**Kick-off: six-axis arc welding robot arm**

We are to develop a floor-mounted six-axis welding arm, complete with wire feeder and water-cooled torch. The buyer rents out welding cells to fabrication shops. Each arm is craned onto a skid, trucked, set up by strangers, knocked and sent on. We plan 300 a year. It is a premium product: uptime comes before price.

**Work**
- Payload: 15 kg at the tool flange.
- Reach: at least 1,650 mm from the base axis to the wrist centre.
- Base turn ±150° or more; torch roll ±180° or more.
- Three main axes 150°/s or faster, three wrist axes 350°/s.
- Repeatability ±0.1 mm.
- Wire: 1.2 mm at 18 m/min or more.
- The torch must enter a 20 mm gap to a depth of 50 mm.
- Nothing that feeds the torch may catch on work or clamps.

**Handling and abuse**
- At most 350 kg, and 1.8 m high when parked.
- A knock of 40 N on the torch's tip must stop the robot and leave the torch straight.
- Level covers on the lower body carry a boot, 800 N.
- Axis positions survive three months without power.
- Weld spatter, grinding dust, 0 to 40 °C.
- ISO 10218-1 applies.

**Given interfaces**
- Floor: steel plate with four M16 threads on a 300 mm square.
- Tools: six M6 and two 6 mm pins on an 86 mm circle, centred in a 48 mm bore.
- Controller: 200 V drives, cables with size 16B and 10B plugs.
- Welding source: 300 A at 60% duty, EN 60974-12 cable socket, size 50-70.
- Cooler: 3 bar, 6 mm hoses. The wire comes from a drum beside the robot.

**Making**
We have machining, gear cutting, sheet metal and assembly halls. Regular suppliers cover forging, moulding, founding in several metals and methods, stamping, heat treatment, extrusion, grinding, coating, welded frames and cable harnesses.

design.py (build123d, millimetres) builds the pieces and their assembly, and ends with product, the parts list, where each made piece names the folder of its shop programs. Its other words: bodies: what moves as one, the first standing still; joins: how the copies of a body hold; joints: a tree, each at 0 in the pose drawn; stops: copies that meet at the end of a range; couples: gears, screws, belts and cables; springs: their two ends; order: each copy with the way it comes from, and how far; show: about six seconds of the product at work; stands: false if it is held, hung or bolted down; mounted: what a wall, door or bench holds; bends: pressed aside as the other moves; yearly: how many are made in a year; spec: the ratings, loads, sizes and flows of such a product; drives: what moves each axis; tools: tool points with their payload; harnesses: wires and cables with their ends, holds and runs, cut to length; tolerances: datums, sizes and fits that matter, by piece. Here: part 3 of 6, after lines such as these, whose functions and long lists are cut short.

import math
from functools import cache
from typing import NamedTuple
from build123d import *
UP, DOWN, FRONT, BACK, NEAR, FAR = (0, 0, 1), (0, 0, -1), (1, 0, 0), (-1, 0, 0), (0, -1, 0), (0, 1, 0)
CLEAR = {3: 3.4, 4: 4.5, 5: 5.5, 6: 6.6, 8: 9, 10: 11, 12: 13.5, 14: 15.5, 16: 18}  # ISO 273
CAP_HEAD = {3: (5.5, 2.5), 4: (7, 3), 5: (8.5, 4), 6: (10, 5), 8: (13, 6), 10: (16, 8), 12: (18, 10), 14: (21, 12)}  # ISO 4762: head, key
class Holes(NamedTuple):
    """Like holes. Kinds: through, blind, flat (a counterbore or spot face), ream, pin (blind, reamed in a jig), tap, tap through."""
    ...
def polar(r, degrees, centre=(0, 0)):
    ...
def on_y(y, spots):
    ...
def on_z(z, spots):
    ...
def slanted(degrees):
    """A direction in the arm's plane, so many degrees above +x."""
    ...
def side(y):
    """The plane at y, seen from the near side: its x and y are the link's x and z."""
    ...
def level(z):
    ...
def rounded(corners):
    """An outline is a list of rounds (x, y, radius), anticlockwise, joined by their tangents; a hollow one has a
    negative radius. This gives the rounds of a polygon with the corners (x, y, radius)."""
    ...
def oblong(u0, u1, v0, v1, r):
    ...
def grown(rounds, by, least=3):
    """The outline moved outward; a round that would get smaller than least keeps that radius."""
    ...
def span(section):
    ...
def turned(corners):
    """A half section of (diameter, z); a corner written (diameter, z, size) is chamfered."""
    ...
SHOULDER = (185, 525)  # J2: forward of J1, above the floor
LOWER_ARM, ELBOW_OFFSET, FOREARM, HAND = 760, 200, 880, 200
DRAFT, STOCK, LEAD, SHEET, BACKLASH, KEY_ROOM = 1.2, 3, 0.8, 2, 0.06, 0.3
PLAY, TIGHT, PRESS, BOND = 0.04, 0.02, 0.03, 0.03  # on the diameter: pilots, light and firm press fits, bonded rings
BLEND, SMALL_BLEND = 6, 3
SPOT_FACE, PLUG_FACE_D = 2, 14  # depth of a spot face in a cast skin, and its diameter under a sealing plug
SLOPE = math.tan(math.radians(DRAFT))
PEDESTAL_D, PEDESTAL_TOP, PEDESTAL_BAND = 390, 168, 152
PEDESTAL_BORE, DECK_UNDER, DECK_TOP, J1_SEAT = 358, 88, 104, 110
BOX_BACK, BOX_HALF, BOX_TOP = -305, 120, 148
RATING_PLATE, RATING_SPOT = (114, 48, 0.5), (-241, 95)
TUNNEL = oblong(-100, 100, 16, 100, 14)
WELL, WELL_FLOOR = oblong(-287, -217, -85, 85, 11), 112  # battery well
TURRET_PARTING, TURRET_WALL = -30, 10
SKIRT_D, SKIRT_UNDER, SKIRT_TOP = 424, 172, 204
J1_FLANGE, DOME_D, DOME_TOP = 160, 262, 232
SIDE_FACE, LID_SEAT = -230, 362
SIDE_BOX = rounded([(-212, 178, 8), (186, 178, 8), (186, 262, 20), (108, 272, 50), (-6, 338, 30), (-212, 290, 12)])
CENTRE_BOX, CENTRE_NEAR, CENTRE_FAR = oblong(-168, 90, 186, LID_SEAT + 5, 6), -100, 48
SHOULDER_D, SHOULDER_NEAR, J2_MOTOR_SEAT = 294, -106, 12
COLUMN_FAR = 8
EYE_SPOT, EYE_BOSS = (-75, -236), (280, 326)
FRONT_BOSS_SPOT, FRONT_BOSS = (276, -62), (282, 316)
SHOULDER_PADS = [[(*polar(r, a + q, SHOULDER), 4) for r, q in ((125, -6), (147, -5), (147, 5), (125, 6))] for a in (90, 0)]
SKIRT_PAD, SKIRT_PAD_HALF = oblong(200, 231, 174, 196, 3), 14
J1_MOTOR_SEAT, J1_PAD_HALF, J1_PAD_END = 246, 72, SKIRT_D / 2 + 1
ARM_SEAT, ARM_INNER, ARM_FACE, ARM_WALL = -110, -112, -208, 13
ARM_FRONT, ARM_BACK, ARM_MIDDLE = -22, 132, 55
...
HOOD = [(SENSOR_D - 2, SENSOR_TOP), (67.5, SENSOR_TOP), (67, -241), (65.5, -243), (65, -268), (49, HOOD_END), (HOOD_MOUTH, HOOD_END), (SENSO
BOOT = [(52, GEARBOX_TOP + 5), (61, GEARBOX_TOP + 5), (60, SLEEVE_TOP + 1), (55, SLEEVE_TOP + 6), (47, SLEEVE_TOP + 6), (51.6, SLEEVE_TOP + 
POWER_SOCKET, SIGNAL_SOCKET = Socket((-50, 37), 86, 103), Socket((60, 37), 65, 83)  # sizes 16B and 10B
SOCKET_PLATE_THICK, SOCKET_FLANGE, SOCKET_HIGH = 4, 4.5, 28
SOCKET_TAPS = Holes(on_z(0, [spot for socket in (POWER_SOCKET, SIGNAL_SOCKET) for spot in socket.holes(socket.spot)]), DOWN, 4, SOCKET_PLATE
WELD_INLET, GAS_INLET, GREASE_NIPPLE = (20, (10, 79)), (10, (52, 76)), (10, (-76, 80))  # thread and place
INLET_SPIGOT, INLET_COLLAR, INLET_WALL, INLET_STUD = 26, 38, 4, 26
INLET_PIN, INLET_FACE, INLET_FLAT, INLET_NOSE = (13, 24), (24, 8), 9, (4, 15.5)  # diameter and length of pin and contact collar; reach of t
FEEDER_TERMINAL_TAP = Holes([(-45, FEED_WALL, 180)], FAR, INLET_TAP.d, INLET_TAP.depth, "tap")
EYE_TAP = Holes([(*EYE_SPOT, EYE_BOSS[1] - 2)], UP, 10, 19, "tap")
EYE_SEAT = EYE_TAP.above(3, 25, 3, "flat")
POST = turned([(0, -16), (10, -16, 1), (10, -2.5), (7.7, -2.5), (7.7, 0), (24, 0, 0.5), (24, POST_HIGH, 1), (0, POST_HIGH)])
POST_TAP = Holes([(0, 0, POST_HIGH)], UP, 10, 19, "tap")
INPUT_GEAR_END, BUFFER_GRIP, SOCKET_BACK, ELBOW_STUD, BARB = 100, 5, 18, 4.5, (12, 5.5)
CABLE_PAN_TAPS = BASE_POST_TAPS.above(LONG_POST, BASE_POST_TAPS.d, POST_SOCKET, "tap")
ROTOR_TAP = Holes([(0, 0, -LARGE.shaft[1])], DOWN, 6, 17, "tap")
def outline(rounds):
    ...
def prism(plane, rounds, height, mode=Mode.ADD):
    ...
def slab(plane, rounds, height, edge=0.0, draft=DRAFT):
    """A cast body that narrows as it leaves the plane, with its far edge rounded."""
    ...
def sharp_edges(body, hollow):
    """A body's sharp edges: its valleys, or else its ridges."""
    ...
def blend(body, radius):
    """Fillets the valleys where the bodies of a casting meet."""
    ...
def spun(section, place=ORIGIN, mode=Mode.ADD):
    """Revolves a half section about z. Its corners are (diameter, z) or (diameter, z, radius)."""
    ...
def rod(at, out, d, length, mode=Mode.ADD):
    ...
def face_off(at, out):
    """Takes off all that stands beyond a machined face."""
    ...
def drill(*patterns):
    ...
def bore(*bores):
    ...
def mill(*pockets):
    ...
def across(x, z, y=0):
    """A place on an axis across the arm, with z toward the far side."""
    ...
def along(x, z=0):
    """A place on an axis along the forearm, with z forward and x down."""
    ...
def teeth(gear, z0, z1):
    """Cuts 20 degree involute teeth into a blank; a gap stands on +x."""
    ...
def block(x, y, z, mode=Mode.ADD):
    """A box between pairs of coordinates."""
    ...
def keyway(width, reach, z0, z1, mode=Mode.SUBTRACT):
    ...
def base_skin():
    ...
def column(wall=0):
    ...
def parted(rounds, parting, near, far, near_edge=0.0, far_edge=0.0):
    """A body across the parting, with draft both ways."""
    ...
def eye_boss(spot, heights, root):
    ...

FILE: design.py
@cache
def turret_skin():
    face = SIDE_FACE - STOCK
    with BuildPart() as box:
        parted(grown(SIDE_BOX, (TURRET_PARTING - face) * SLOPE), TURRET_PARTING, face, COLUMN_FAR - 4, 0, 8)
        prism(level(150), rounded([(-260, face, 5), (192, face, 36), (260, 60, 5), (-260, 60, 5)]), 220, Mode.INTERSECT)
        add(column())
        blend(box, BLEND)
    with BuildPart() as skin:
        spun([(0, SKIRT_UNDER), (SKIRT_D, SKIRT_UNDER, 4), (SKIRT_D, SKIRT_TOP - 12, 8), (SKIRT_D - 50, SKIRT_TOP, 20), (DOME_D + 10, SKIRT_TOP + 3, 8), (DOME_D, DOME_TOP, 10), (0, DOME_TOP + 7)])
        add(box.part)
        hub = DOME_D / 2
        prism(level(J1_FLANGE - STOCK), [(0, 0, hub), (-hub + 99, TURRET_PARTING, 101), (hub - 99, TURRET_PARTING, 101)], 30)
        parted(CENTRE_BOX, TURRET_PARTING, CENTRE_NEAR, CENTRE_FAR, 6, 6)
        add(slab(side(TURRET_PARTING), oblong(-J1_PAD_HALF - 2, J1_PAD_HALF + 2, 184, J1_MOTOR_SEAT + 7, 10), TURRET_PARTING - J1_PAD_END, 4))
        seat = J2_MOTOR_SEAT + STOCK
        spun([(0, SHOULDER_NEAR), (SHOULDER_D - 4, SHOULDER_NEAR, 9), (SHOULDER_D, TURRET_PARTING), (SHOULDER_D - 4, -14, 20), (190, seat), (0, seat)], across(*SHOULDER))
        add([slab(side(TURRET_PARTING), pad, 66, 2) for pad in SHOULDER_PADS])
        add(slab(side(TURRET_PARTING), STOP_BOSS, TURRET_PARTING - STOP_BOSS_END, 4))
        parted(SKIRT_PAD, TURRET_PARTING, TURRET_PARTING - SKIRT_PAD_HALF, TURRET_PARTING + SKIRT_PAD_HALF, 1.5, 1.5)
        add([eye_boss(EYE_SPOT, EYE_BOSS, CENTRE_NEAR + 20), eye_boss(FRONT_BOSS_SPOT, FRONT_BOSS, TURRET_PARTING)])
    return skin.part


@cache
def arm_skin():
    with BuildPart() as skin:
        add(slab(side(ARM_INNER), ARM_OUTLINE, 110))
        prism(level(-150), ARM_PLAN, 320, Mode.INTERSECT)
        fillet([e for e in skin.edges() if e.bounding_box().max.Y < ARM_INNER - 20], 8)
        spun([(0, ARM_INNER), (J2_FLARE_D, ARM_INNER), (J2_FLARE_D - 1, ARM_INNER - 18, 8), (J2_HUB_D + 2, ARM_INNER - 32, 16), (J2_HUB_D - 12, ARM_INNER - 48), (0, ARM_INNER - 48)], across(0, 0))
        spun([(0, ARM_INNER), (J3_FLARE_D, ARM_INNER), (J3_FLARE_D - 1, ARM_INNER - 7, 3), (J3_HUB_D + 2, ARM_INNER - 10, 5), (J3_HUB_D - 8, ARM_INNER - 20), (0, ARM_INNER - 20)], across(LOWER_ARM, 0))
        for x, d in ((0, 200), (LOWER_ARM, 156)):
            spun([(0, ARM_INNER), (d, ARM_INNER), (d - 3, ARM_SEAT + 2 * STOCK), (0, ARM_SEAT + 2 * STOCK)], across(x, 0))
        for x, length, height in ARM_PADS:
            add(slab(side(ARM_INNER), oblong(x - length / 2, x + length / 2, ARM_FRONT - height, ARM_FRONT + 14, 8), 84, 5))
        blend(skin, SMALL_BLEND)
        add(slab(side(ARM_INNER), J3_LUG, 14, 2))
    return skin.part


@cache
def elbow_skin():
    back, front = ELBOW_BACK - 2, ELBOW_FRONT + STOCK
    with BuildPart() as bay:
        parted(BAY, 0, -BAY_HALF, BAY_HALF, 0, 3)
        prism(side(BAY_HALF), BAY_SOLE, 2 * BAY_HALF, Mode.INTERSECT)
    with BuildPart() as skin:
        add(slab(side(0), NECK, -NECK_NEAR, 16))
        root, face = NECK_NEAR + 30, ELBOW_FACE - STOCK
        add(slab(side(root), grown(ELBOW_BOX, (root - face) * SLOPE), root - face))
        blend(skin, BLEND)
        block((60, BAY_KNEE), (-BAY_HALF, 0), (-DRUM_D / 2, BAY_UNDER), Mode.SUBTRACT)
        spun([(0, DRUM_NEAR), (DRUM_D - 5, DRUM_NEAR, 5), (DRUM_D, 0), (DRUM_D - 8, STOCK), (0, STOCK)], across(0, 0))
        add(slab(side(0), DRUM_LUG, 48, 3))
        spun([(0, back), (BARREL_TAIL_D, back, 10), (BARREL_D - 12, 200, 120), (BARREL_D - 12, 305, 20), (BARREL_D, 318, 10), (BARREL_D, front), (0, front)], along(0, ELBOW_OFFSET))
        add(bay.part)
        add(slab(side(0), [(ELBOW_OUTLET[0] + x, ELBOW_OUTLET[2], OUTLET_BOSS_D / 2 + 1) for x in (-2, 2)], -ELBOW_OUTLET[1], 2))
        add(slab(side(-4), FEEDER_LUG, -FEEDER_SEAT - 6))
    return skin.part


def forearm_relief(wall=0):
    return slab(side(NOSE_INNER + 20), grown(FORE_RELIEF, wall + 10), 70, draft=RELIEF_SLANT)


@cache
def forearm_skin():
    face, back = FORE_FACE - STOCK, FORE_BACK - STOCK
    stocked = [(x - 5.5 * (x < ROOT_FRONT), z, r) for x, z, r in FORE_OUTLINE]
    with BuildPart() as root:
        prism(Plane.YZ.offset(back - 10), ROOT_SECTION, 160)
        prism(level(-100), rounded([(back - 1.5, -140, 1), (ROOT_FRONT + 7, -140, 1), (ROOT_FRONT + 2, 70, 1), (back + 1.5, 70, 1)]), 200, Mode.INTERSECT)
    with BuildPart() as skin:
        add(slab(side(face), stocked, -130))
        prism(level(-120), FORE_PLAN, 220, Mode.INTERSECT)
        fillet([e for e in skin.edges() if e.bounding_box().min.Y > face + 20], 9)
        add(root.part)
        blend(skin, BLEND)
        add(forearm_relief(), mode=Mode.SUBTRACT)
    return skin.part


@cache
def forearm_cover_skin():
    rim = FORE_FACE - 4
    with BuildPart() as skin:
        add(slab(side(FORE_FACE + 2), FORE_OUTLINE, 6, draft=2))
        add(slab(side(rim), grown(FORE_OUTLINE, -2), rim - FORE_CROWN, draft=46))
        fillet(skin.faces().sort_by(Axis.Y)[0].edges(), 3)
    return skin.part


def wrist_rib():
    with BuildPart() as rib:
        prism(side(0), WRIST_RIB, 5 - HEAD_INNER)
        face_off((0, BEVEL_BOSS, 0), (0, -GEARBOX_TOP, RIB_FOOT - BEVEL_BOSS))
        fillet(rib.faces().sort_by(Axis.Y)[-1].edges(), 11)
        face_off((0, 0, GEAR_CEILING), DOWN)
    return rib.part


@cache
def wrist_skin():
    under, face = GEARBOX_UNDER - STOCK, WRIST_FACE - STOCK
    with BuildPart() as skin:
        loft([level(z) * outline([(0, 0, GEARBOX_D / 2 - (z - under) * GEARBOX_TAPER), rear, front]) for z, rear, front in WRIST_SECTIONS])
        rod((0, -125, 0), FAR, HEAD_D, 70)
        prism(Plane.YZ.offset(-120), WRIST_SWEEP, 240, Mode.INTERSECT)
        blend(skin, 14)
        fillet([e for e in sharp_edges(skin, False) if e.bounding_box().min.Y > WRIST_FACE and e.bounding_box().min.Z > GEARBOX_UNDER], 5)
        add(wrist_rib())
        blend(skin, 4)
        face_off((0, face, 0), NEAR)
        for spot, d in ((WRIST_CAP_SPOT, WRIST_CAP_D), (WRIST_PLUG_SPOT, WRIST_PLUG_D)):
            spun([(0, face), (d, face), (d + 4, face + 18), (0, face + 18)], across(*spot))
    return skin.part


@cache
def base_room():
    """The hollow under the deck and the cable tunnel"""
    with BuildPart() as room:
        under = DECK_UNDER - STOCK
        spun([(0, -10), (PEDESTAL_BORE + 10, -10), (PEDESTAL_BORE + 5, DECK_UNDER + 2, 12), (186, DECK_UNDER + 2), (180, under), (0, under)])
        prism(Plane.YZ.offset(BOX_BACK - 12), TUNNEL, 12 - BOX_BACK - PEDESTAL_D / 2)
        prism(Plane.YZ.offset(-210), oblong(-84, 84, 18, 82, 14), 80)
    return room.part


@cache
def base_casting():
    with BuildPart() as cast:
        add(base_skin())
        spun([(0, J1_SEAT + 7), (200, J1_SEAT + 7), (204, DECK_TOP, 5), (PEDESTAL_BORE - 4, DECK_TOP, 8), (PEDESTAL_BORE, PEDESTAL_TOP + 1), (0, PEDESTAL_TOP + 1)], mode=Mode.SUBTRACT)
        add([slab(level(DECK_TOP - 2), plan, top - DECK_TOP + 2, 2, 1.5) for plan, top in ((STOP_LUG, STOP_LUG_TOP), (STOP_FOOT, STOP_FOOT_TOP))])
        add(slab(level(BOX_TOP + 4), grown(WELL, -2), WELL_FLOOR - BOX_TOP - 2, 4, 2), mode=Mode.SUBTRACT)
    return cast.part

def make_base():
    with BuildPart() as base:
        add(base_casting())
        add(base_room(), mode=Mode.SUBTRACT)
        face_off((0, 0, 0), DOWN)
        face_off((BOX_BACK, 0, 0), BACK)
        mill(BOX_TOP_FACE, BATTERY_WELL)
        bore(DECK_FACING, J1_SEAT_BORE)
        drill(FOOT_DOWELS, DECK_TAPS, *DECK_DRAINS, BASE_POST_TAPS, EARTH_FACES, EARTH_TAPS, BASE_ZERO, FOOT_SPOTS, FOOT_HOLES, J1_CARRIER_HOLES, BATTERY_LID_TAPS, WELL_HOLE, BOARD_TAPS, HOLDER_TAPS, SOCKET_PLATE_TAPS)
        drill(J1_FILL_PORT, J1_FILL_WAY)
    return base.part


SIDE_OPENING = rounded([(-188, 206, 10), (128, 206, 10), (128, 246, 10), (104, 262, 10), (10, 316, 10), (-22, 306, 20), (-46, 266, 14), (-188, 266, 10)])
LID_OPENING = oblong(-147, -56, -78, 26, 10)


@cache
def turret_room():
    """Side box, centre box and column are one hollow"""
    with BuildPart() as room:
        add(slab(side(SIDE_FACE + 20), grown(SIDE_BOX, -TURRET_WALL + 2, 8), -150, 8, 0))
        prism(side(SIDE_FACE + 30), SIDE_OPENING, 45)
        prism(level(150), rounded([(-260, -260, 5), (140, -260, 5), (166, -190, 5), (166, 60, 5), (-260, 60, 5)]), 220, Mode.INTERSECT)
        add(slab(level(194), oblong(-158, 70, CENTRE_NEAR + TURRET_WALL, CENTRE_FAR - TURRET_WALL, 10), LID_SEAT - 20 - 194, 6, 0))
        prism(level(LID_SEAT - 30), LID_OPENING, 45)
        add(column(TURRET_WALL + 1))
        spun([(0, 150), (SKIRT_D + 200, 150), (SKIRT_D + 200, 189), (DOME_D + 6, 189), (DOME_D + 2, DOME_TOP + 1, 10), (0, DOME_TOP + 1)], mode=Mode.SUBTRACT)
        rod(*on_y(-120, [SHOULDER]), FAR, SHOULDER_D - 30, 140, Mode.SUBTRACT)
        rod(REAR_BUFFER_TAP.spots[0], -Vector(REAR_BUFFER_TAP.out), 28, 24, Mode.SUBTRACT)
        rod(STOP_PIN_SEAT.spots[0], UP, 60, STOP_PIN_SEAT.depth + 9, Mode.SUBTRACT)
    return room.part


@cache
def shoulder_room():
    with BuildPart() as room:
        spun([(0, -125), (242, -125), (242, J2_CASE_SEAT - STOCK, 3), (196, J2_CASE_SEAT - STOCK), (196, -16, 4), (180, -3, 4), (104, -3), (104, 30), (0, 30)], across(*SHOULDER))
    return room.part


def make_turret():
    with BuildPart() as turret:
        add(turret_skin())
        add([turret_room(), shoulder_room()], mode=Mode.SUBTRACT)
        mill(SIDE_FACING, TURRET_MOUTH, LID_FACE, J1_MOTOR_FACE, J2_MOTOR_FACE)
        bore(J1_BORE, J1_MOTOR_BORE, J2_BORE, J2_MOTOR_BORE)
        drill(J1_CASE_TAPS, J1_MOTOR_TAPS, STOP_PIN_SPOT, STOP_PIN_SEAT, J1_INLET_FACE, J1_GREASE_INLET, J1_VENT_FACE, J1_GREASE_VENT, J1_VENT_WAY, J2_CASE_TAPS, J2_MOTOR_TAPS, SIDE_TAPS, SIDE_BIG_TAPS, LID_TAPS,
              TURRET_GROMMET, J2_GREASE_FACES, J2_GREASE_PORTS, FRONT_BUFFER_TAP, REAR_BUFFER_TAP, EYE_SEAT, EYE_TAP, SKIRT_TAPS, SKIRT_HOLES, TURRET_POST_TAP, COLUMN_TAPS, SKIRT_ZERO, SHOULDER_ZERO)
    return turret.part


@cache
def arm_casting():
    with BuildPart() as channel:
        add(slab(side(ARM_FACE - 14), grown(ARM_OUTLINE, -ARM_WALL), ARM_FACE - 14 - ARM_FLOOR, 7, 1.5))
        for x, seat, d in ((0, J2_SCREW_SEAT, 200), (LOWER_ARM, J3_SCREW_SEAT, 140)):
            spun([(0, ARM_INNER), (d + 14, ARM_INNER), (d, seat - 2), (0, seat - 2)], across(x, 0), Mode.SUBTRACT)
        prism(level(-150), ARM_DECK, 320, Mode.SUBTRACT)
        for x, _, z in ARM_COVER_TAPS.spots:
            add(slab(side(ARM_INNER), [(x, z, 12), (x, z + math.copysign(12, z - ARM_MIDDLE), 12)], ARM_INNER - ARM_FACE + 2, draft=1.5), mode=Mode.SUBTRACT)
    with BuildPart() as cast:
        add(arm_skin())
        add(channel.part, mode=Mode.SUBTRACT)
    return cast.part


@cache
def arm_room():
    """The inside of the box"""
    with BuildPart() as room:
        prism(side(ARM_INNER), grown(ARM_OUTLINE, -ARM_WALL), 60)
        prism(level(-150), ARM_CELL, 320, Mode.INTERSECT)
        for spot in ARM_DRAINS.spots:
            rod(spot, NEAR, WINDOW_D, CELL_FLOOR - DECK_HIGH)
    return room.part


def make_lower_arm():
    with BuildPart() as arm:
        add(arm_casting())
        add(arm_room(), mode=Mode.SUBTRACT)
        face_off((0, ARM_FACE, 0), NEAR)
        face_off(J2_HUB_BORE.at, FAR)
        bore(J2_HUB_BORE, J3_HUB_BORE, J2_HUB_FACING, J3_HUB_FACING)
        drill(ARM_DRAINS, ARM_COVER_TAPS, J2_HUB_HOLES, J3_HUB_HOLES, J2_GREASE_TAP, J3_GREASE_TAP, ARM_EARTH_FACE, ARM_EARTH_TAP, *ARM_ZEROS)
    return arm.part


@cache
def elbow_room():
    """Barrel, motor bay, neck and side box are one hollow; the gear room has its own wall"""
    with BuildPart() as room:
        add(slab(side(-30), rounded([(112, 68, 14), (240, 72, 40), (332, 106, 14), (332, 248, 16), (192, 248, 50), (112, 220, 14)]), -NECK_NEAR - ELBOW_WALL - 30, 10))
        prism(side(NECK_NEAR + 20), grown(ELBOW_BOX, -ELBOW_WALL, 6), NECK_NEAR + 35 - ELBOW_FACE)
        for spot in ELBOW_COVER_TAPS.spots:
            rod(Vector(spot) + Vector(NEAR) * 20, FAR, 20, 46, Mode.SUBTRACT)
        for tap in (ELBOW_BUFFER_TAP, UPPER_BUFFER_TAP):
            rod(tap.spots[0], -Vector(tap.out), 22, tap.depth, Mode.SUBTRACT)
        for spot in J4_CAP_TAPS.spots:
            rod(spot, BACK, 18, 24, Mode.SUBTRACT)
        rod((256, 0, ELBOW_OFFSET), FRONT, 168, 120, Mode.SUBTRACT)
        block((J4_PAD_BACK, 350), (-42, 0), (J4_PAD - 2, 150), Mode.SUBTRACT)
        spun([(0, 80), (GUIDE_HOLE, 80), (GUIDE_HOLE, 106), (112, 106, 5), (166, 202, 100), (166, 256, 5), (100, 256), (100, 268), (105, 268), (105, J4_ROOM_BACK + 2), (147, J4_ROOM_BACK + 2), (147, 360), (0, 360)], along(0, ELBOW_OFFSET))
        prism(level(25), oblong(110, 326, -42, 42, 6), J4_PAD - 2 - 25)
        prism(level(25), oblong(110, J4_PAD_BACK, -42, 42, 2), 138 - 25)
        prism(level(25), oblong(110, 252, -42, 42, 6), 170 - 25)
        prism(level(25), grown(J4_WINDOW.rounds, -2.5), 134 - 25)
    return room.part


@cache
def drum_room():
    with BuildPart() as room:
        spun([(0, -125), (193, -125), (193, J3_CASE_SEAT - 2.5, 3), (156, J3_CASE_SEAT - 2.5), (156, -40), (164, -38), (164, -16, 3), (50, -16), (50, 20), (0, 20)], across(0, 0))
    return room.part


def make_elbow_housing():
    with BuildPart() as elbow:
        add(elbow_skin())
        add([elbow_room(), drum_room()], mode=Mode.SUBTRACT)
        face_off((ELBOW_FRONT, 0, 0), FRONT)
        face_off((0, ELBOW_FACE, 0), NEAR)
        prism(side(FEEDER_SEAT), grown(FEEDER_LUG, 2), -5, Mode.SUBTRACT)
        mill(ELBOW_MOUTH, J3_MOTOR_FACE, J4_PAD_FACE, J4_WINDOW)
        bore(J3_BORE, J3_MOTOR_BORE, J4_BORE)
        drill(J3_CASE_TAPS, J3_MOTOR_TAPS, J3_GREASE_FACES, J3_GREASE_PORTS, FEEDER_LUG_TAPS, J4_CAP_TAPS, J4_PAD_TAPS, J4_PAD_DOWELS, BAY_FLAT_TAPS, BAY_RAMP_TAPS,
              ELBOW_COVER_TAPS, ELBOW_GROMMET, ELBOW_BUFFER_TAP, UPPER_BUFFER_TAP, ELBOW_POST_TAP, OUTER_POST_TAP, J4_GREASE_FACE, J4_GREASE_PORT, *ELBOW_ZEROS)
    return elbow.part


def cover_bosses(y, length):
    for x, _, z in FORE_COVER_TAPS.spots:
        rod((x, y, z), FAR, 14, length, Mode.SUBTRACT)


@cache
def forearm_room():
    """Belt tray, ribbed beam and motor room"""
    with BuildPart() as room:
        add(slab(side(FORE_FACE - 16), grown(FORE_OUTLINE, -FORE_WALL), -125))
        plan = [(340, -200, 1), (980, -200, 1), (980, NOSE_FLOOR, 1), (816, NOSE_FLOOR, 3), (816, -118, 4), (690, -118, 300), (568, -102, 30), (541, -70, 8), (513, -70, 4), (513, MOTOR_FLOOR - 2, 1), (340, MOTOR_FLOOR - 2, 1)]
        prism(level(-120), rounded(plan), 220, Mode.INTERSECT)
        for x in (620, 720):
            block((x - 3, x + 3), (MOTOR_FLOOR, -60), (-100, 70), Mode.SUBTRACT)
        cover_bosses(-200, 140)
        add(forearm_relief(FORE_WALL + 0.5), mode=Mode.SUBTRACT)
        prism(side(-110), oblong(419, 490, -78, 52, 5), 45)
        prism(Plane.YZ.offset(ROOT_WALL), [(-112, -67, 14), (-54, -66, 14), (-22, -44, 24.5), (0, 0, ROOT_BORE_D / 2 + 0.1), (-112, 39, 14)], ROOT_FRONT - 13 - ROOT_WALL)
        rod((ROOT_WALL, 0, 0), FRONT, ROOT_BORE_D + 4, SPOT_FACE, Mode.SUBTRACT)
    return room.part


def make_forearm():
    with BuildPart() as forearm:
        add(forearm_skin())
        add(forearm_room(), mode=Mode.SUBTRACT)
        face_off((0, FORE_FACE, 0), NEAR)
        face_off((FORE_BACK, 0, 0), BACK)
        mill(MOTOR_FLOOR_FACE)
        bore(ROOT_SEAT, ROOT_MOUTH, NOSE_BORE)
        drill(ROOT_SPOTS, ROOT_HOLES, ROOT_POST_TAP, ROOT_CAP_TAPS, MOTOR_FLOOR_TAPS, NOSE_TAPS, FORE_COVER_TAPS, *FOREARM_ZEROS)
    return forearm.part


@cache
def forearm_cover_room():
    with BuildPart() as dish:
        add(slab(side(FORE_FACE + 2), grown(FORE_OUTLINE, -5.5), FORE_FACE - FORE_CROWN - 2, 2, 36))
        for x, _, z in FORE_COVER_TAPS.spots:
            spun([(0, FORE_CROWN), (20, FORE_CROWN), (14, FORE_FACE + 4), (0, FORE_FACE + 4)], across(x, z), Mode.SUBTRACT)
    return dish.part


def make_forearm_cover():
    with BuildPart() as cover:
        add(forearm_cover_skin())
        add(forearm_cover_room(), mode=Mode.SUBTRACT)
        face_off((0, FORE_FACE, 0), FAR)
        drill(FORE_COVER_TAPS.clearance(FORE_COVER_GRIP), FORE_COVER_SEATS)
    return cover.part


@cache
def wrist_room():
    with BuildPart() as room:
        for gears in (RING_ROOM, IDLER_ROOM):
            d = gears.steps[0][0] - 4
            spun([(0, -STOCK), (d, -STOCK), (d - 3, GEAR_DEPTH - 2, 3), (0, GEAR_DEPTH - 2)], Pos(gears.at))
    return room.part


def make_wrist_housing():
    with BuildPart() as wrist:
        add(wrist_skin())
        add(wrist_room(), mode=Mode.SUBTRACT)
        block((-100, 100), (WRIST_FACE - 10, WRIST_FACE), (WRIST_FACE_FOOT, HEAD_D), Mode.SUBTRACT)
        face_off((0, GATE_FLAT, 0), NEAR)
        face_off((0, 0, GEARBOX_UNDER), DOWN)
        mill(HEAD_POCKET)
        bore(HEAD_BORE, RING_ROOM, IDLER_ROOM, SIDE_SHAFT_ROOM, WRIST_CAP_GLAND)
        drill(HEAD_SPOTS, HEAD_HOLES, QUILL_TAPS, IDLER_WAY_HOLE, IDLER_SEAT, IDLER_VENT, SIDE_SHAFT_HOLE, PLATE_TAPS, PLATE_DOWELS, WRIST_CAP_HOLE, WRIST_CAP_TAPS, WRIST_PLUG_TAP, GUARD_TAPS,
              *WRIST_VENT_FACES, *WRIST_VENTS, HEAD_ZERO)
    return wrist.part


# ================================================================ covers, plates and brackets
def plate(rounds, thickness, *holes):
    """A flat piece on XY; holes are (diameter, spots)."""
    with BuildPart() as part:
        with BuildSketch():
            add(outline(rounds))
            for d, spots in holes:
                with Locations(*spots):
                    Circle(d / 2, mode=Mode.SUBTRACT)
        extrude(amount=thickness)
    return part.part


def passing(taps):
    """Clearance holes over a pattern of taps, seen along them."""
    return CLEAR[taps.d], [tuple(v for v, o in zip(spot, taps.out) if not o) for spot in taps.spots]


def clamp_holes(places, taps):
    return CLEAR[taps.d], [((p := (place * seat).position).X, p.Z) for place in places for seat in taps.seats()]


def make_cable_pan():
    with BuildPart() as pan:
        with BuildSketch():
            Circle(CABLE_PAN_D / 2)
            with PolarLocations(BASE_POST_R, 3, BASE_POST_WAY):
                Circle(CLEAR[CABLE_PAN_TAPS.d] / 2, mode=Mode.SUBTRACT)
        extrude(amount=CABLE_PAN_THICK)
    return pan.part


def make_battery_lid():
    return plate(BATTERY_LID, SHEET, passing(BATTERY_LID_TAPS))


def make_socket_plate():
    with BuildPart() as part:
        add(plate(SOCKET_PLATE, SOCKET_PLATE_THICK, passing(SOCKET_PLATE_TAPS), (INLET_SPIGOT + 0.5, [WELD_INLET[1]]), *((m + 0.5, [spot]) for m, spot in (GAS_INLET, GREASE_NIPPLE))))
        with BuildSketch():
            for socket in (POWER_SOCKET, SIGNAL_SOCKET):
                add(Pos(socket.spot) * outline(socket.window()))
            with Locations(WELD_INLET[1]):
                RectangleRounded(INLET_NOSE[1] + 0.8, INLET_NOSE[0] + 0.3, 0.5, align=(Align.MIN, Align.CENTER))
        extrude(amount=SOCKET_PLATE_THICK, mode=Mode.SUBTRACT)
        drill(SOCKET_TAPS)
    return part.part


def make_turret_lid():
    return plate(LID, SHEET, passing(LID_TAPS))


def make_turret_cover():
    return plate(SIDE_COVER, SHEET, passing(SIDE_TAPS), passing(SIDE_BIG_TAPS), clamp_holes([TURRET_CLAMP], CLAMP_WIDE))

def make_harness_cover():
    return plate(ARM_COVER, SHEET, passing(ARM_COVER_TAPS), clamp_holes(ARM_CLAMPS, CLAMP_NARROW))


def make_elbow_cover():
    return plate(grown(ELBOW_BOX, -1), SHEET, passing(ELBOW_COVER_TAPS), clamp_holes([ELBOW_CLAMP], CLAMP_WIDE))


def make_j4_motor_cover():
    flat, ramp = BAY_COVER_LEGS
    with BuildPart() as cover:
        with BuildSketch(side(BAY_HALF - 1)) as section:
            with BuildLine():
                knee = BAY_FLAT.from_local_coords((SHEET * math.tan(math.radians(BAY_SLANT / 2)), 0, SHEET))
                corners = [BAY_FLAT.origin, *(BAY_FLAT.from_local_coords((-flat, 0, t)) for t in (0, SHEET)), knee, *(BAY_RAMP.from_local_coords((ramp, 0, t)) for t in (SHEET, 0))]
                Polyline([(p.X, p.Z) for p in corners], close=True)
            make_face()
            for corner, radius in ((BAY_FLAT.origin, SHEET), (knee, 2 * SHEET)):
                fillet(section.vertices().sort_by_distance((corner.X, corner.Z))[0], radius)
        extrude(amount=2 * BAY_HALF - 2, dir=NEAR)
        drill(BAY_FLAT_TAPS.clearance(SHEET), BAY_RAMP_TAPS.clearance(SHEET))
    return cover.part


def make_feeder_bracket():
    with BuildPart() as bracket:
        add(plate(FEEDER_BRACKET, BRACKET_THICK, (10, passing(FEEDER_TAPS)[1])))
        with BuildSketch(), Locations(*passing(FEEDER_LUG_TAPS)[1]):
            SlotCenterToCenter(2 * FEEDER_SLIDE, CLEAR[8])
        extrude(amount=BRACKET_THICK, mode=Mode.SUBTRACT)
        drill(VALVE_TAPS._replace(spots=on_z(0, passing(VALVE_TAPS)[1]), out=DOWN))
    return bracket.part


def make_feeder_insulator():
    return plate(FEEDER_INSULATOR, INSULATOR, passing(FEEDER_TAPS))


def make_feeder_sole():
    return plate(FEEDER_SOLE, INSULATOR, passing(FEEDER_SOLE_TAPS))


def make_motor_plate():
    length, width, thick = MOTOR_PLATE
    with BuildPart() as part:
        with BuildSketch():
            RectangleRounded(length, width, 9)
            Circle(SMALL.pilot_d / 2 + 0.15, mode=Mode.SUBTRACT)
            with Locations(*PLATE_SLOTS):
                SlotCenterToCenter(5, CLEAR[5], mode=Mode.SUBTRACT)
        extrude(amount=thick)
        drill(MOTOR_PLATE_TAPS)
    return part.part


def make_cable_guard():
    with BuildPart() as guard:
        with BuildSketch() as plan:
            Circle(GUARD_D / 2)
            with Locations((0, GUARD_FLAT)):
                Rectangle(GUARD_D, GUARD_D, align=(Align.CENTER, Align.MAX), mode=Mode.SUBTRACT)
            fillet(plan.vertices().group_by(Axis.Y)[0], 28)
            Circle(GUARD_BORE / 2, mode=Mode.SUBTRACT)
            with Locations(*passing(GUARD_TAPS)[1]):
                Circle(CLEAR[4] / 2, mode=Mode.SUBTRACT)
        extrude(amount=GUARD_THICK)
    return guard.part


def make_j4_bracket():
    with BuildPart() as bracket:
        prism(Plane.YZ.offset(J4_BRACKET_TOP), J4_BRACKET_PLAN, J4_BRACKET_UNDER - J4_BRACKET_TOP)
        face_off((J4_BRACKET_UNDER, 0, J4_BRACKET_LONG - J4_BRACKET_CHAMFER), slanted(45))
        mill(J4_BRACKET_FACE, PINION_ROOM)
        bore(J4_BRACKET_BORE)
        drill(J4_BRACKET_TAPS, J4_BRACKET_HOLES, J4_BRACKET_DOWELS, J4_BRACKET_DRAIN)
    return bracket.part


def make_j4_mesh_shim():
    with BuildPart() as shim:
        add(plate(MESH_SHIM, J4_MESH_SHIM, (CLEAR[5], [spot[1:] for spot in J4_BRACKET_HOLES.spots]), (CLEAR[4], [spot[1:] for spot in J4_BRACKET_DOWELS.spots])))
        prism(Plane.XY, PINION_ROOM.rounds, J4_MESH_SHIM, Mode.SUBTRACT)
    return shim.part


def in_flat(holes):
    """A clamp's holes as they lie in the plate that it is cut from."""
    return holes._replace(spots=[tuple(CLAMP_FLAT.to_local_coords(spot)) for spot in holes.spots], out=(0, holes.out[2], 0))


def make_conduit_clamp():
    with BuildPart() as saddle:
        add(plate(CLAMP_SADDLE, CLAMP_SIZE[0]))
        bore(CLAMP_BORE)
        drill(*map(in_flat, (CLAMP_NARROW, CLAMP_WIDE, CLAMP_SEATS, CLAMP_PINCH.clearance(PINCH_GRIP))))
    return saddle.part


def make_conduit_cap():
    """A half ring with two ears."""
    with BuildPart() as cap:
        add(plate(CLAMP_CAP, CLAMP_SIZE[0]))
        bore(CLAMP_BORE)
        drill(in_flat(CLAMP_PINCH))
    return cap.part


def bush_slit():
    """The wedge that the mould's blade leaves, through which the wires are laid in."""
    low, high = span(HARNESS_BUSH)
    with BuildPart() as slit:
        with BuildSketch(Plane((HARNESS_D / 2 - 3, 0, low))):
            Rectangle(20, BUSH_SLIT, align=(Align.MIN, Align.CENTER))
        extrude(amount=high - low, taper=-3)
    return slit.part


def make_harness_bush():
    with BuildPart() as bush:
        spun(HARNESS_BUSH)
        add(bush_slit(), mode=Mode.SUBTRACT)
    return bush.part


def make_rating_plate():
    length, height, thick = RATING_PLATE
    return plate(oblong(-length / 2, length / 2, -height / 2, height / 2, 2), thick)


def make_wrist_plate():
    wide, deep = THIN_GLAND
    with BuildPart() as part:
        prism(level(PLATE_UNDER), PEAR, PLATE_THICK)
        chamfer(part.faces().sort_by(Axis.Z)[0].edges(), PLATE_EDGE)
        with BuildSketch(level(GEARBOX_UNDER)):
            add(outline(grown(PLATE_SEAL, wide / 2)))
            add(outline(grown(PLATE_SEAL, -wide / 2)), mode=Mode.SUBTRACT)
        extrude(amount=-deep, mode=Mode.SUBTRACT)
        bore(PLATE_BORE, PLATE_IDLER_SEAT)
        drill(PLATE_TAPS.clearance(PLATE_THICK), PLATE_BEARING_TAPS, PLATE_DOWEL_HOLES, JACK_TAP, PLATE_ZERO)
    return part.part


def make_battery_board():
    return plate(oblong(-BOARD_SIZE[0] / 2, BOARD_SIZE[0] / 2, -BOARD_SIZE[1] / 2, BOARD_SIZE[1] / 2, BOARD_CORNER), BOARD_THICK, (3.2, BOARD_HOLES))


# ================================================================ shafts, gears and other turned pieces
def turned_piece(section, *holes):
    with BuildPart() as part:
        spun(section)
        if holes:
            drill(*holes)
    return part.part


def spur_gear(blank, gear, face, key=None, *holes):
    with BuildPart() as part:
        add(turned_piece(blank, *holes))
        teeth(gear, *face)
        if key:
            keyway(key[0], key[1] + KEY_ROOM, *span(blank))
    return part.part


def make_cable_tube():
    return turned_piece(CABLE_TUBE)


def make_tube_liner():
    return turned_piece(TUBE_LINER)


def make_j1_pinion():
    return spur_gear(J1_PINION_BLANK, J1_PINION, J1_PINION_TEETH, LARGE.key, J1_PINION_TAP)


def make_j1_stop_pin():
    return turned_piece(STOP_PIN)


def make_eye_post():
    return turned_piece(POST, POST_TAP)


def make_j4_tube():
    with BuildPart() as tube:
        spun(J4_TUBE)
        mill(J4_KEY_SEAT)
        drill(J4_TUBE_TAPS)
    return tube.part


def make_j4_spacer():
    return turned_piece(J4_SPACER)


def make_j4_cap():
    return turned_piece(J4_CAP, J4_CAP_HOLES)


def make_j4_gear():
    return spur_gear(J4_GEAR_BLANK, J4_GEAR, J4_TEETH, J4_GEAR_KEY)


def make_j4_pinion():
    return spur_gear(J4_PINION_BLANK, J4_PINION, J4_PINION_TEETH, GEARHEAD_KEY, J4_PINION_TAP)


def make_guide_tube():
    d, wall, start = GUIDE_TUBE
    with BuildPart() as tube:
        with BuildSketch():
            Circle(d / 2)
            Circle(d / 2 - wall, mode=Mode.SUBTRACT)
        extrude(amount=ROOT_FRONT + GUIDE_SEAT - start)
    return tube.part


def make_root_cap():
    return turned_piece(ROOT_CAP, ROOT_CAP_HOLES, COLLAR_TAP)


def make_feeder_bush():
    return turned_piece(BUSH)


def make_quill():
    return turned_piece(QUILL, QUILL_SEATS, QUILL_HOLES)


def make_cross_shaft():
    with BuildPart() as shaft:
        spun(CROSS_SHAFT)
        mill(J6_KEY_SEAT)
        drill(CROSS_SHAFT_PIN)
    return shaft.part


def make_side_shaft():
    return turned_piece(SIDE_SHAFT, SIDE_SHAFT_PIN)


def make_side_pinion():
    return spur_gear(SIDE_PINION_BLANK, SIDE_PINION, SIDE_PINION_TEETH)


def make_idler_wheel():
    return spur_gear(IDLER_WHEEL_BLANK, IDLER_WHEEL, FIRST_TEETH)


def make_idler_shaft():
    return spur_gear(IDLER_SHAFT, IDLER_PINION, IDLER_PINION_TEETH)


def make_ring_gear():
    return spur_gear(RING_GEAR_BLANK, RING_GEAR, LAST_TEETH, None, RING_GEAR_HOLES)


def make_tool_flange():
    return turned_piece(FLANGE, FLANGE_GEAR_TAPS, FLANGE_TOOL_TAPS, FLANGE_PINS, FLANGE_ZERO)


def make_wrist_cap():
    return turned_piece(WRIST_CAP, WRIST_CAP_HOLES)


# ================================================================ wire feeder
def make_feeder_frame():
    with BuildPart() as frame:
        prism(side(FEEDER[1][1]), FEEDER_FRAME, FEEDER[1][1] - FEEDER[1][0])
        mill(*FEED_POCKETS)
        bore(FEED_MOTOR_BORE)
        drill(FEED_MOTOR_SEATS, FEED_MOTOR_HOLES, ROLL_TAPS, LEVER_TAPS, STUD_TAPS[0], GUIDE_SEATS[0], CONDUIT_TAP, CENTRE_GUIDE_TAPS, GEAR_GUARD_TAPS, COUPLING_TAPS,
              POWER_BLOCK_TAPS.clearance(FEED_PLATE), FEEDER_TAPS, FEEDER_SOLE_TAPS)
    return frame.part


def make_feed_roll():
    return spur_gear(FEED_ROLL, FEED_WHEEL, FEED_TEETH)


def make_feeder_pinion():
    return spur_gear(FEED_PINION_BLANK, FEED_PINION, FEED_PINION_TEETH, FEED_KEY, FEED_PINION_TAP)


def make_motor_insulator():
    return turned_piece(MOTOR_INSULATOR, MOTOR_INSULATOR_HOLES)


def make_pressure_arm():
    with BuildPart() as arm:
        prism(level(-LEVER_HALF), LEVER, 2 * LEVER_HALF)
        mill(LEVER_FORK, LEVER_SLOT)
        drill(*LEVER_HOLES)
    return arm.part


def make_pressure_spring():
    wire, d = PRESSURE_SPRING
    return spacer(d - 2 * wire, d, SPRING_FITTED)


def make_pressure_knob():
    return turned_piece(KNOB, KNOB_TAP)


def make_wire_guide():
    return turned_piece(WIRE_GUIDE)


def make_centre_guide():
    with BuildPart() as guide:
        block(*CENTRE_GUIDE)
        drill(CENTRE_GUIDE_WAY, CENTRE_GUIDE_HOLES)
    return guide.part


def make_power_block():
    with BuildPart() as part:
        block(*POWER_BLOCK)
        bore(PIN_SOCKET)
        drill(PIN_SCREW_TAP, GAS_PORT, GAS_WAY, FEEDER_TERMINAL_TAP, STUD_TAPS[1], GUIDE_SEATS[1], POWER_BLOCK_TAPS, SHIELD_TAPS)
    return part.part

def make_gear_guard():
    return plate(GEAR_GUARD, SHEET, passing(GEAR_GUARD_TAPS))


def make_feeder_shield():
    return plate(FEEDER_SHIELD, INSULATOR, passing(SHIELD_TAPS), (SHIELD_HOLE, [(0, ELBOW_OFFSET)]))


# ================================================================ torch
def make_torch_mount():
    with BuildPart() as mount:
        spun(MOUNT)
        mill(*MOUNT_SLOTS)
        drill(MOUNT_SCALLOPS, FLANGE_TOOL_TAPS.clearance(MOUNT_GRIP), MOUNT_PINS, MOUNT_TAPS, MOUNT_KEY_HOLE)
    return mount.part


def insulator_holes(taps):
    thick = MOUNT_UNDER - SENSOR_TOP
    return taps.above(thick, POTTING[0], thick - INSULATOR_GRIP, "flat"), taps.clearance(INSULATOR_GRIP)


def make_torch_insulator():
    with BuildPart() as insulator:
        spun(TORCH_INSULATOR)
        mill(INSULATOR_NOTCH)
        drill(INSULATOR_SCALLOPS, SENSOR_LEAD_HOLE, *insulator_holes(MOUNT_TAPS), *insulator_holes(SENSOR_TAPS))
    return insulator.part


def make_power_pin():
    return turned_piece(POWER_PIN, PIN_WAY, PIN_GAS_HOLE)


def make_crimp_sleeve():
    d, wall, start, end = CRIMP
    with BuildPart() as tube:
        with BuildSketch(level(start)):
            Circle(d / 2)
            Circle(d / 2 - wall, mode=Mode.SUBTRACT)
        extrude(amount=end - start)
    return tube.part


def make_torch_body():
    return turned_piece(TORCH_BODY, TORCH_PIN_HOLE)


def make_neck_collar():
    return turned_piece(NECK_COLLAR)


def make_collar_ring():
    return turned_piece(COLLAR_RING)


def along_neck(bore_d, d, top, tail):
    with BuildPart() as tube:
        with BuildLine():
            stem = Line((0, 0, top), (0, 0, NECK_KNEE))
            bend = TangentArc(stem @ 1, (TIP * Pos(0, 0, -NECK_STRAIGHT)).position, tangent=DOWN)
            Line(bend @ 1, (TIP * Pos(0, 0, tail)).position)
        with BuildSketch(level(top)):
            Circle(d / 2)
            Circle(bore_d / 2, mode=Mode.SUBTRACT)
        sweep()
    add(tube.part)


def make_torch_neck():
    with BuildPart() as neck:
        along_neck(NECK_D - 2 * NECK_WALL, NECK_D, NECK_TOP, NECK_TAIL)
    return neck.part


def make_nozzle_holder():
    return turned_piece(HOLDER, HOLDER_WAY, HOLDER_TAP, *GAS_HOLES)


def make_jacket_sleeve():
    return turned_piece(JACKET_SLEEVE)


def make_water_jacket():
    with BuildPart() as jacket:
        prism(level(JACKET_SEAT[1]), JACKET, JACKET_SEAT[2] - JACKET_SEAT[1])
        bore(JACKET_BORE)
        drill(*JACKET_PORTS, JACKET_TAP)
    return jacket.part


def make_nozzle():
    return turned_piece(NOZZLE, *NOZZLE_WAYS, NOZZLE_NUT)


def make_hood():
    return turned_piece(HOOD)


def make_cable_boot():
    return turned_piece(BOOT)


# ================================================================ bought parts
def sleeve(bore_d, d, z0, z1, mode=Mode.ADD):
    spun([(bore_d, z0), (d, z0), (d, z1), (bore_d, z1)], mode=mode)


def hexagon(across_flats, z0, z1, mode=Mode.ADD):
    with BuildSketch(level(z0)) as sketch:
        RegularPolygon(across_flats / 2, 6, major_radius=False)
    extrude(sketch.sketch, z1 - z0, mode=mode)


@cache
def cap_screw(m, length, head=None):
    (d, key), head = CAP_HEAD[m], head or m
    with BuildPart() as screw:
        spun(turned([(0, -length), (m, -length, min(0.12 * m, 0.6)), (m, 0), (d, 0), (d, head, 0.09 * m), (0, head)]))
        hexagon(key, 0.45 * head, head, Mode.SUBTRACT)
    return screw.part


@cache
def set_screw(m, length):
    with BuildPart() as screw:
        spun(turned([(0, -length), (m, -length, min(0.12 * m, 0.6)), (m, 0), (0, 0)]))
        hexagon(m / 2, -0.39 * length, 0, Mode.SUBTRACT)
    return screw.part


def floor_bolt():
    with BuildPart() as bolt:
        spun(turned([(0, -FLOOR_BOLT), (16, -FLOOR_BOLT, 0.6), (16, 0), (0, 0)]))
        hexagon(24, 0, 10)
    return bolt.part


def screw_plug(m, d):
    with BuildPart() as plug:
        spun(turned([(0, -8), (m, -8, 0.6), (m, 0), (d, 0), (d, 4, 0.8), (0, 4)]))
        hexagon(m / 2, 0, 4, Mode.SUBTRACT)
    return plug.part


def dowel(d, length):
    return turned_piece(turned([(0, 0), (d, 0, d / 10), (d, length, d / 10), (0, length)]))


def o_ring(bore_d, cord=O_RING):
    with BuildPart() as part:
        Torus((bore_d + cord) / 2, cord / 2)
    return part.part


def laid_ring(rounds, cord):
    """An O-ring that follows an outline."""
    path = outline(rounds).wire()
    with BuildPart() as part:
        with BuildSketch(Plane(path @ 0, z_dir=path % 0)):
            Circle(cord / 2)
        sweep(path=path)
    return part.part


def wave_washer(bore_d, d, high):
    strip, r = 0.2, (bore_d + d) / 4
    crests = [(x, high - strip) if k % 2 == 0 else (x, -0.2) for k, x in enumerate((-r, -0.7 * r, 0, 0.7 * r, r))]
    wave = [(-d, high - strip), *((x + side_of * 0.4, z) for x, z in crests for side_of in (-1, 1)), (d, high - strip)]
    with BuildPart() as washer:
        with BuildSketch(Plane.XZ):
            Polygon(*wave, *((x, z + strip) for x, z in reversed(wave)), align=None)
        extrude(amount=d, both=True)
        sleeve(bore_d, d, -high, 2 * high, Mode.INTERSECT)
    return washer.part


def oil_seal(bore_d, d, width):
    wall = min(2, width / 4)
    return turned_piece([(d + 0.2, 0), (d + 0.2, width), (bore_d + wall, width), (bore_d - 0.5, wall), (bore_d + wall, wall / 2), (bore_d + 2.5 * wall, width - wall), (d - 2 * wall, width - wall), (d - 2 * wall, 0)])


def raceway(d, width, mode):
    spun([(d - 1, 0.2 * width), (d + 1.2, width / 2), (d - 1, 0.8 * width)], mode=mode)


def bearing_inner(bore_d, d, width, floats=False):
    with BuildPart() as part:
        split = bore_d + 0.32 * (d - bore_d)
        sleeve(bore_d, split, 0, width)
        if floats:
            raceway(split, width, Mode.ADD)
    return part.part


def bearing_outer(bore_d, d, width, lip=None, floats=False):
    with BuildPart() as part:
        split, rim = bore_d + 0.32 * (d - bore_d) + 0.06, d - 0.3 * (d - bore_d)
        spun([(split, 0.3), (rim, 0.3), (rim, 0), (d, 0), (d, width), (rim, width), (rim, width - 0.3), (split, width - 0.3)])
        if lip:
            sleeve(d, lip[0], 0, lip[1])
        if floats:
            raceway(split, width, Mode.SUBTRACT)
    return part.part


def cross_roller_inner():
    with BuildPart() as part:
        spun([(CROSS_ROLLER[0], 0), (80, 0), (80, 3.5), (88, 7.5), (80, 11.5), (80, CROSS_ROLLER[2]), (CROSS_ROLLER[0], CROSS_ROLLER[2])], Pos(0, 0, CROSS_ROLLER_AT))
        drill(FLANGE_GEAR_TAPS.clearance(CROSS_ROLLER[2]))
    return part.part


def cross_roller_outer():
    with BuildPart() as part:
        spun([(CROSS_ROLLER[1], 0), (80.06, 0), (80.06, 3.5), (88.06, 7.5), (80.06, 11.5), (80.06, CROSS_ROLLER[2]), CROSS_ROLLER[1:]], Pos(0, 0, CROSS_ROLLER_AT))
        drill(PLATE_BEARING_TAPS.clearance(9), PLATE_BEARING_TAPS.above(CROSS_ROLLER[2], 9.5, 6, "flat"))
    return part.part


def lock_nut():
    with BuildPart() as nut:
        spun([(J4_NUT[0], 0), (J4_NUT[1], 0), (J4_NUT[1], J4_NUT[2] - 4), (98, J4_NUT[2]), (J4_NUT[0], J4_NUT[2])])
        with PolarLocations(J4_NUT[1] / 2, 4):
            Box(7, 8, 2 * J4_NUT[2], mode=Mode.SUBTRACT)
    return nut.part


def parallel_key(seat, size):
    with BuildPart() as key:
        prism(Plane.XY, seat.rounds, size[2])
    return key.part


def spring_pin(d, length):
    return turned_piece(turned([(d / 2, 0), (d + PRESS, 0, 0.4), (d + PRESS, length, 0.4), (d / 2, length)]))


def reducer_case(rv):
    low, high, bore_d, pilot = *rv.flange, rv.carrier_d + 0.06, rv.pilot_d - PLAY
    with BuildPart() as case:
        spun(turned([(bore_d, 6), (pilot, 6, 1), (pilot, low), (rv.flange_d, low, 1), (rv.flange_d, high, 1), (pilot, high), (pilot, high + 18, 1), (pilot - 14, high + 18), (pilot - 14, min(high + 30, rv.length - 3)), (bore_d, min(high + 30, rv.length - 3))]))
        sleeve(0, bore_d + 12, low - 0.03, high + 0.03, Mode.SUBTRACT)
        sleeve(rv.pilot_d - 3, rv.pilot_d, high + 8.6, high + 11.4, Mode.SUBTRACT)
        drill(Holes(on_z(high, rv.case_spots), UP, CLEAR[rv.case_m], rv.grip()))
    return case.part


def reducer_carrier(rv):
    d = rv.carrier_d - PLAY
    with BuildPart() as carrier:
        spun(turned([(rv.bore, 0), (d, 0, LEAD), (d, rv.length, 2), (rv.bore, rv.length)]))
        sleeve(d, d + 12, *rv.flange)
        sleeve(rv.face_ring - 0.8, rv.face_ring + 4.8, 0, GLAND, Mode.SUBTRACT)
        if rv is RV1:
            sleeve(0, 84.06, 49.95, rv.length, Mode.SUBTRACT)
        drill(rv.taps())
    return carrier.part


def centre_gear():
    low, high, journal = J1_TEETH[0] - J1_SEAT, J1_TEETH[1] - J1_SEAT, J1_BEARING_AT - J1_SEAT
    blank = [(68, 50), (84, 50), (84, low), (CENTRE_GEAR.tip_d(), low), (CENTRE_GEAR.tip_d(), high), (85, high), (85, journal), (J1_BEARING[0] + TIGHT, journal), (J1_BEARING[0] + TIGHT, journal + J1_BEARING[2]), (68, journal + J1_BEARING[2])]
    return spur_gear(blank, CENTRE_GEAR, (low, high))


def input_gear():
    """Comes with the reducer; keyed on the motor's shaft and drawn onto its end by one screw."""
    with BuildPart() as gear:
        spun(turned([(CLEAR[6], -INPUT_GEAR_END), (26, -INPUT_GEAR_END, 1), (26, -70), (40, -60), (40, -10, 1), (LARGE.shaft[0], -10, 0.5), (LARGE.shaft[0], -LARGE.shaft[1]), (CLEAR[6], -LARGE.shaft[1])]))
        keyway(LARGE.key[0], LARGE.key[1] + KEY_ROOM, -LARGE.shaft[1], -10)
    return gear.part


def wave_case():
    with BuildPart() as case:
        spun([(WAVE_SHAFT[0] + 0.06, -10), (64, -10), (64, -4), (WAVE_PILOT - PLAY, -4), (WAVE_PILOT - PLAY, 0), (WAVE_D, 0), (WAVE_D, WAVE_CASE), (86.06, WAVE_CASE), (86.06, 14), (94.06, 10), (86.06, 6), (86.06, 3), (66, 3), (66, -2), (WAVE_SHAFT[0] + 0.06, -2)])
        drill(Holes(on_z(WAVE_CASE, WAVE_CASE_SPOTS), UP, CLEAR[4], WAVE_CASE))
    return case.part


def wave_output():
    face = WRIST_FACE - J5_SEAT
    section = [(62, 4), (86, 4), (86, 6), (94, 10), (86, 14), (86, WAVE_CASE + 0.5), (90, WAVE_CASE + 0.5), (90, face), (WAVE_OUT_PILOT - PLAY, face), (WAVE_OUT_PILOT - PLAY, face + 3), (WAVE_SHAFT[0] + 0.06, face + 3), (WAVE_SHAFT[0] + 0.06, 24), (62, 24)]
    return turned_piece(section, WAVE_OUT_TAPS)


def wave_generator():
    d, bore_d, end = WAVE_SHAFT
    return turned_piece([(bore_d, end), (d, end), (d, -1.95), (46, -1.95), (46, 12), (61, 12), (61, 23.95), (d, 23.95), (d, 31), (bore_d, 31)], WAVE_IN_TAPS)


def gearhead_case():
    half = SMALL.square / 2
    with BuildPart() as case:
        prism(level(-GEARHEAD_LONG), oblong(-half, half, -half, half, 4), GEARHEAD_LONG)
        sleeve(0, SMALL.pilot_d - PLAY, 0, 4)
        spun([(0, -GEARHEAD_LONG), (SMALL.pilot_d, -GEARHEAD_LONG), (SMALL.pilot_d, -46), (26.06, -46), (26.06, -18), (44.06, -18), (44.06, -4.95), (PINION_SEAL[0] + 0.06, -4.95), (PINION_SEAL[0] + 0.06, 4), (0, 4)], mode=Mode.SUBTRACT)
        drill(J4_BRACKET_TAPS.clearance(GEARHEAD_LONG))
    return case.part


def gearhead_output():
    shoulder = J4_PINION_AT - GEARHEAD_FACE
    with BuildPart() as shaft:
        spun(turned([(0, -17.95), (44, -17.95), (44, -5), (PINION_SEAL[0], -5), (PINION_SEAL[0], shoulder, 1), (GEARHEAD_SHAFT[0] - 0.02, shoulder), (GEARHEAD_SHAFT[0] - 0.02, GEARHEAD_SHAFT[1], 0.5), (0, GEARHEAD_SHAFT[1])]))
        keyway(GEARHEAD_KEY[0] - 0.02, GEARHEAD_KEY[1], shoulder, shoulder + GEARHEAD_KEY[2], Mode.ADD)
    return shaft.part


def gearhead_input():
    with BuildPart() as hub:
        spun([(0, -31.5), (26, -31.5), (26, -6), (SMALL.shaft[0], -6), (SMALL.shaft[0], -SMALL.shaft[1]), (0, -SMALL.shaft[1])])
        keyway(SMALL.key[0], SMALL.key[1] + KEY_ROOM, -SMALL.shaft[1], -6)
    return hub.part


def motor_body(servo, z0, z1):
    """A square body with its corners relieved for the flange screws."""
    half, notch = servo.square / 2, servo.spots()[0][0] - CAP_HEAD[servo.m][0] / 2 - 1
    corners = [(half, notch - 3, 2), (notch, notch, servo.m / 2), (notch - 3, half, 2)]
    prism(level(z0), rounded([(*polar(math.hypot(x, y), math.degrees(math.atan2(y, x)) + q), r) for q in (0, 90, 180, 270) for x, y, r in corners]), z1 - z0)


def power_socket(servo):
    return (-servo.cap / 2, -11, servo.end - 12) if servo is SMALL else (-servo.square / 2 - 12, 0, servo.stator_end - 22)


def encoder_socket(servo):
    return (-servo.cap / 2, 11, servo.end - 12) if servo is SMALL else (-servo.cap / 2 - 8, 0, servo.end - 13)


def motor_stator(servo):
    half, shaft = servo.square / 2, servo.shaft[0] + 3.06
    with BuildPart() as stator:
        prism(Plane.XY, oblong(-half, half, -half, half, half / 5), servo.flange)
        motor_body(servo, servo.flange, servo.stator_end)
        spun(turned([(0, -servo.flange / 2), (servo.pilot_d - PLAY, -servo.flange / 2, 0.5), (servo.pilot_d - PLAY, 0), (0, 0)]))
        sleeve(0, shaft, -servo.flange, servo.flange, Mode.SUBTRACT)
        sleeve(0, 0.6 * servo.square + 1, servo.flange, servo.stator_end, Mode.SUBTRACT)
        if servo is not SMALL:
            rod(power_socket(servo), FRONT, 26, 13)
        drill(Holes(on_z(servo.flange, servo.spots()), UP, CLEAR[servo.m], servo.flange))
    return stator.part


def motor_rotor(servo):
    (d, length), core = servo.shaft, 0.6 * servo.square
    with BuildPart() as rotor:
        spun(turned([(0, -length), (d - 0.02, -length, 0.5), (d - 0.02, -4.6), (d + 3, -4.6), (d + 3, servo.flange + 0.05), (core, servo.flange + 0.05), (core, servo.stator_end - 0.05), (d + 3, servo.stator_end - 0.05), (d + 3, servo.brake_end + 8), (0, servo.brake_end + 8)]))
        keyway(servo.key[0] - 0.02, servo.key[1], 2 - length, 2 - length + servo.key[2], Mode.ADD)
        if servo is not SMALL:
            drill(ROTOR_TAP)
    return rotor.part


def motor_brake(servo):
    with BuildPart() as brake:
        motor_body(servo, servo.stator_end, servo.brake_end)
        sleeve(0, servo.shaft[0] + 3.06, servo.stator_end, servo.brake_end, Mode.SUBTRACT)
    return brake.part


def motor_encoder(servo):
    half = servo.cap / 2
    with BuildPart() as cap:
        prism(level(servo.brake_end), oblong(-half, half, -half, half, 0.4 * half), servo.end - servo.brake_end)
        chamfer(cap.faces().sort_by(Axis.Z)[-1].edges(), 4)
        sleeve(0, servo.shaft[0] + 4, servo.brake_end, servo.brake_end + 9, Mode.SUBTRACT)
        if servo is not SMALL:
            rod(encoder_socket(servo), FRONT, 15, 9)
    return cap.part
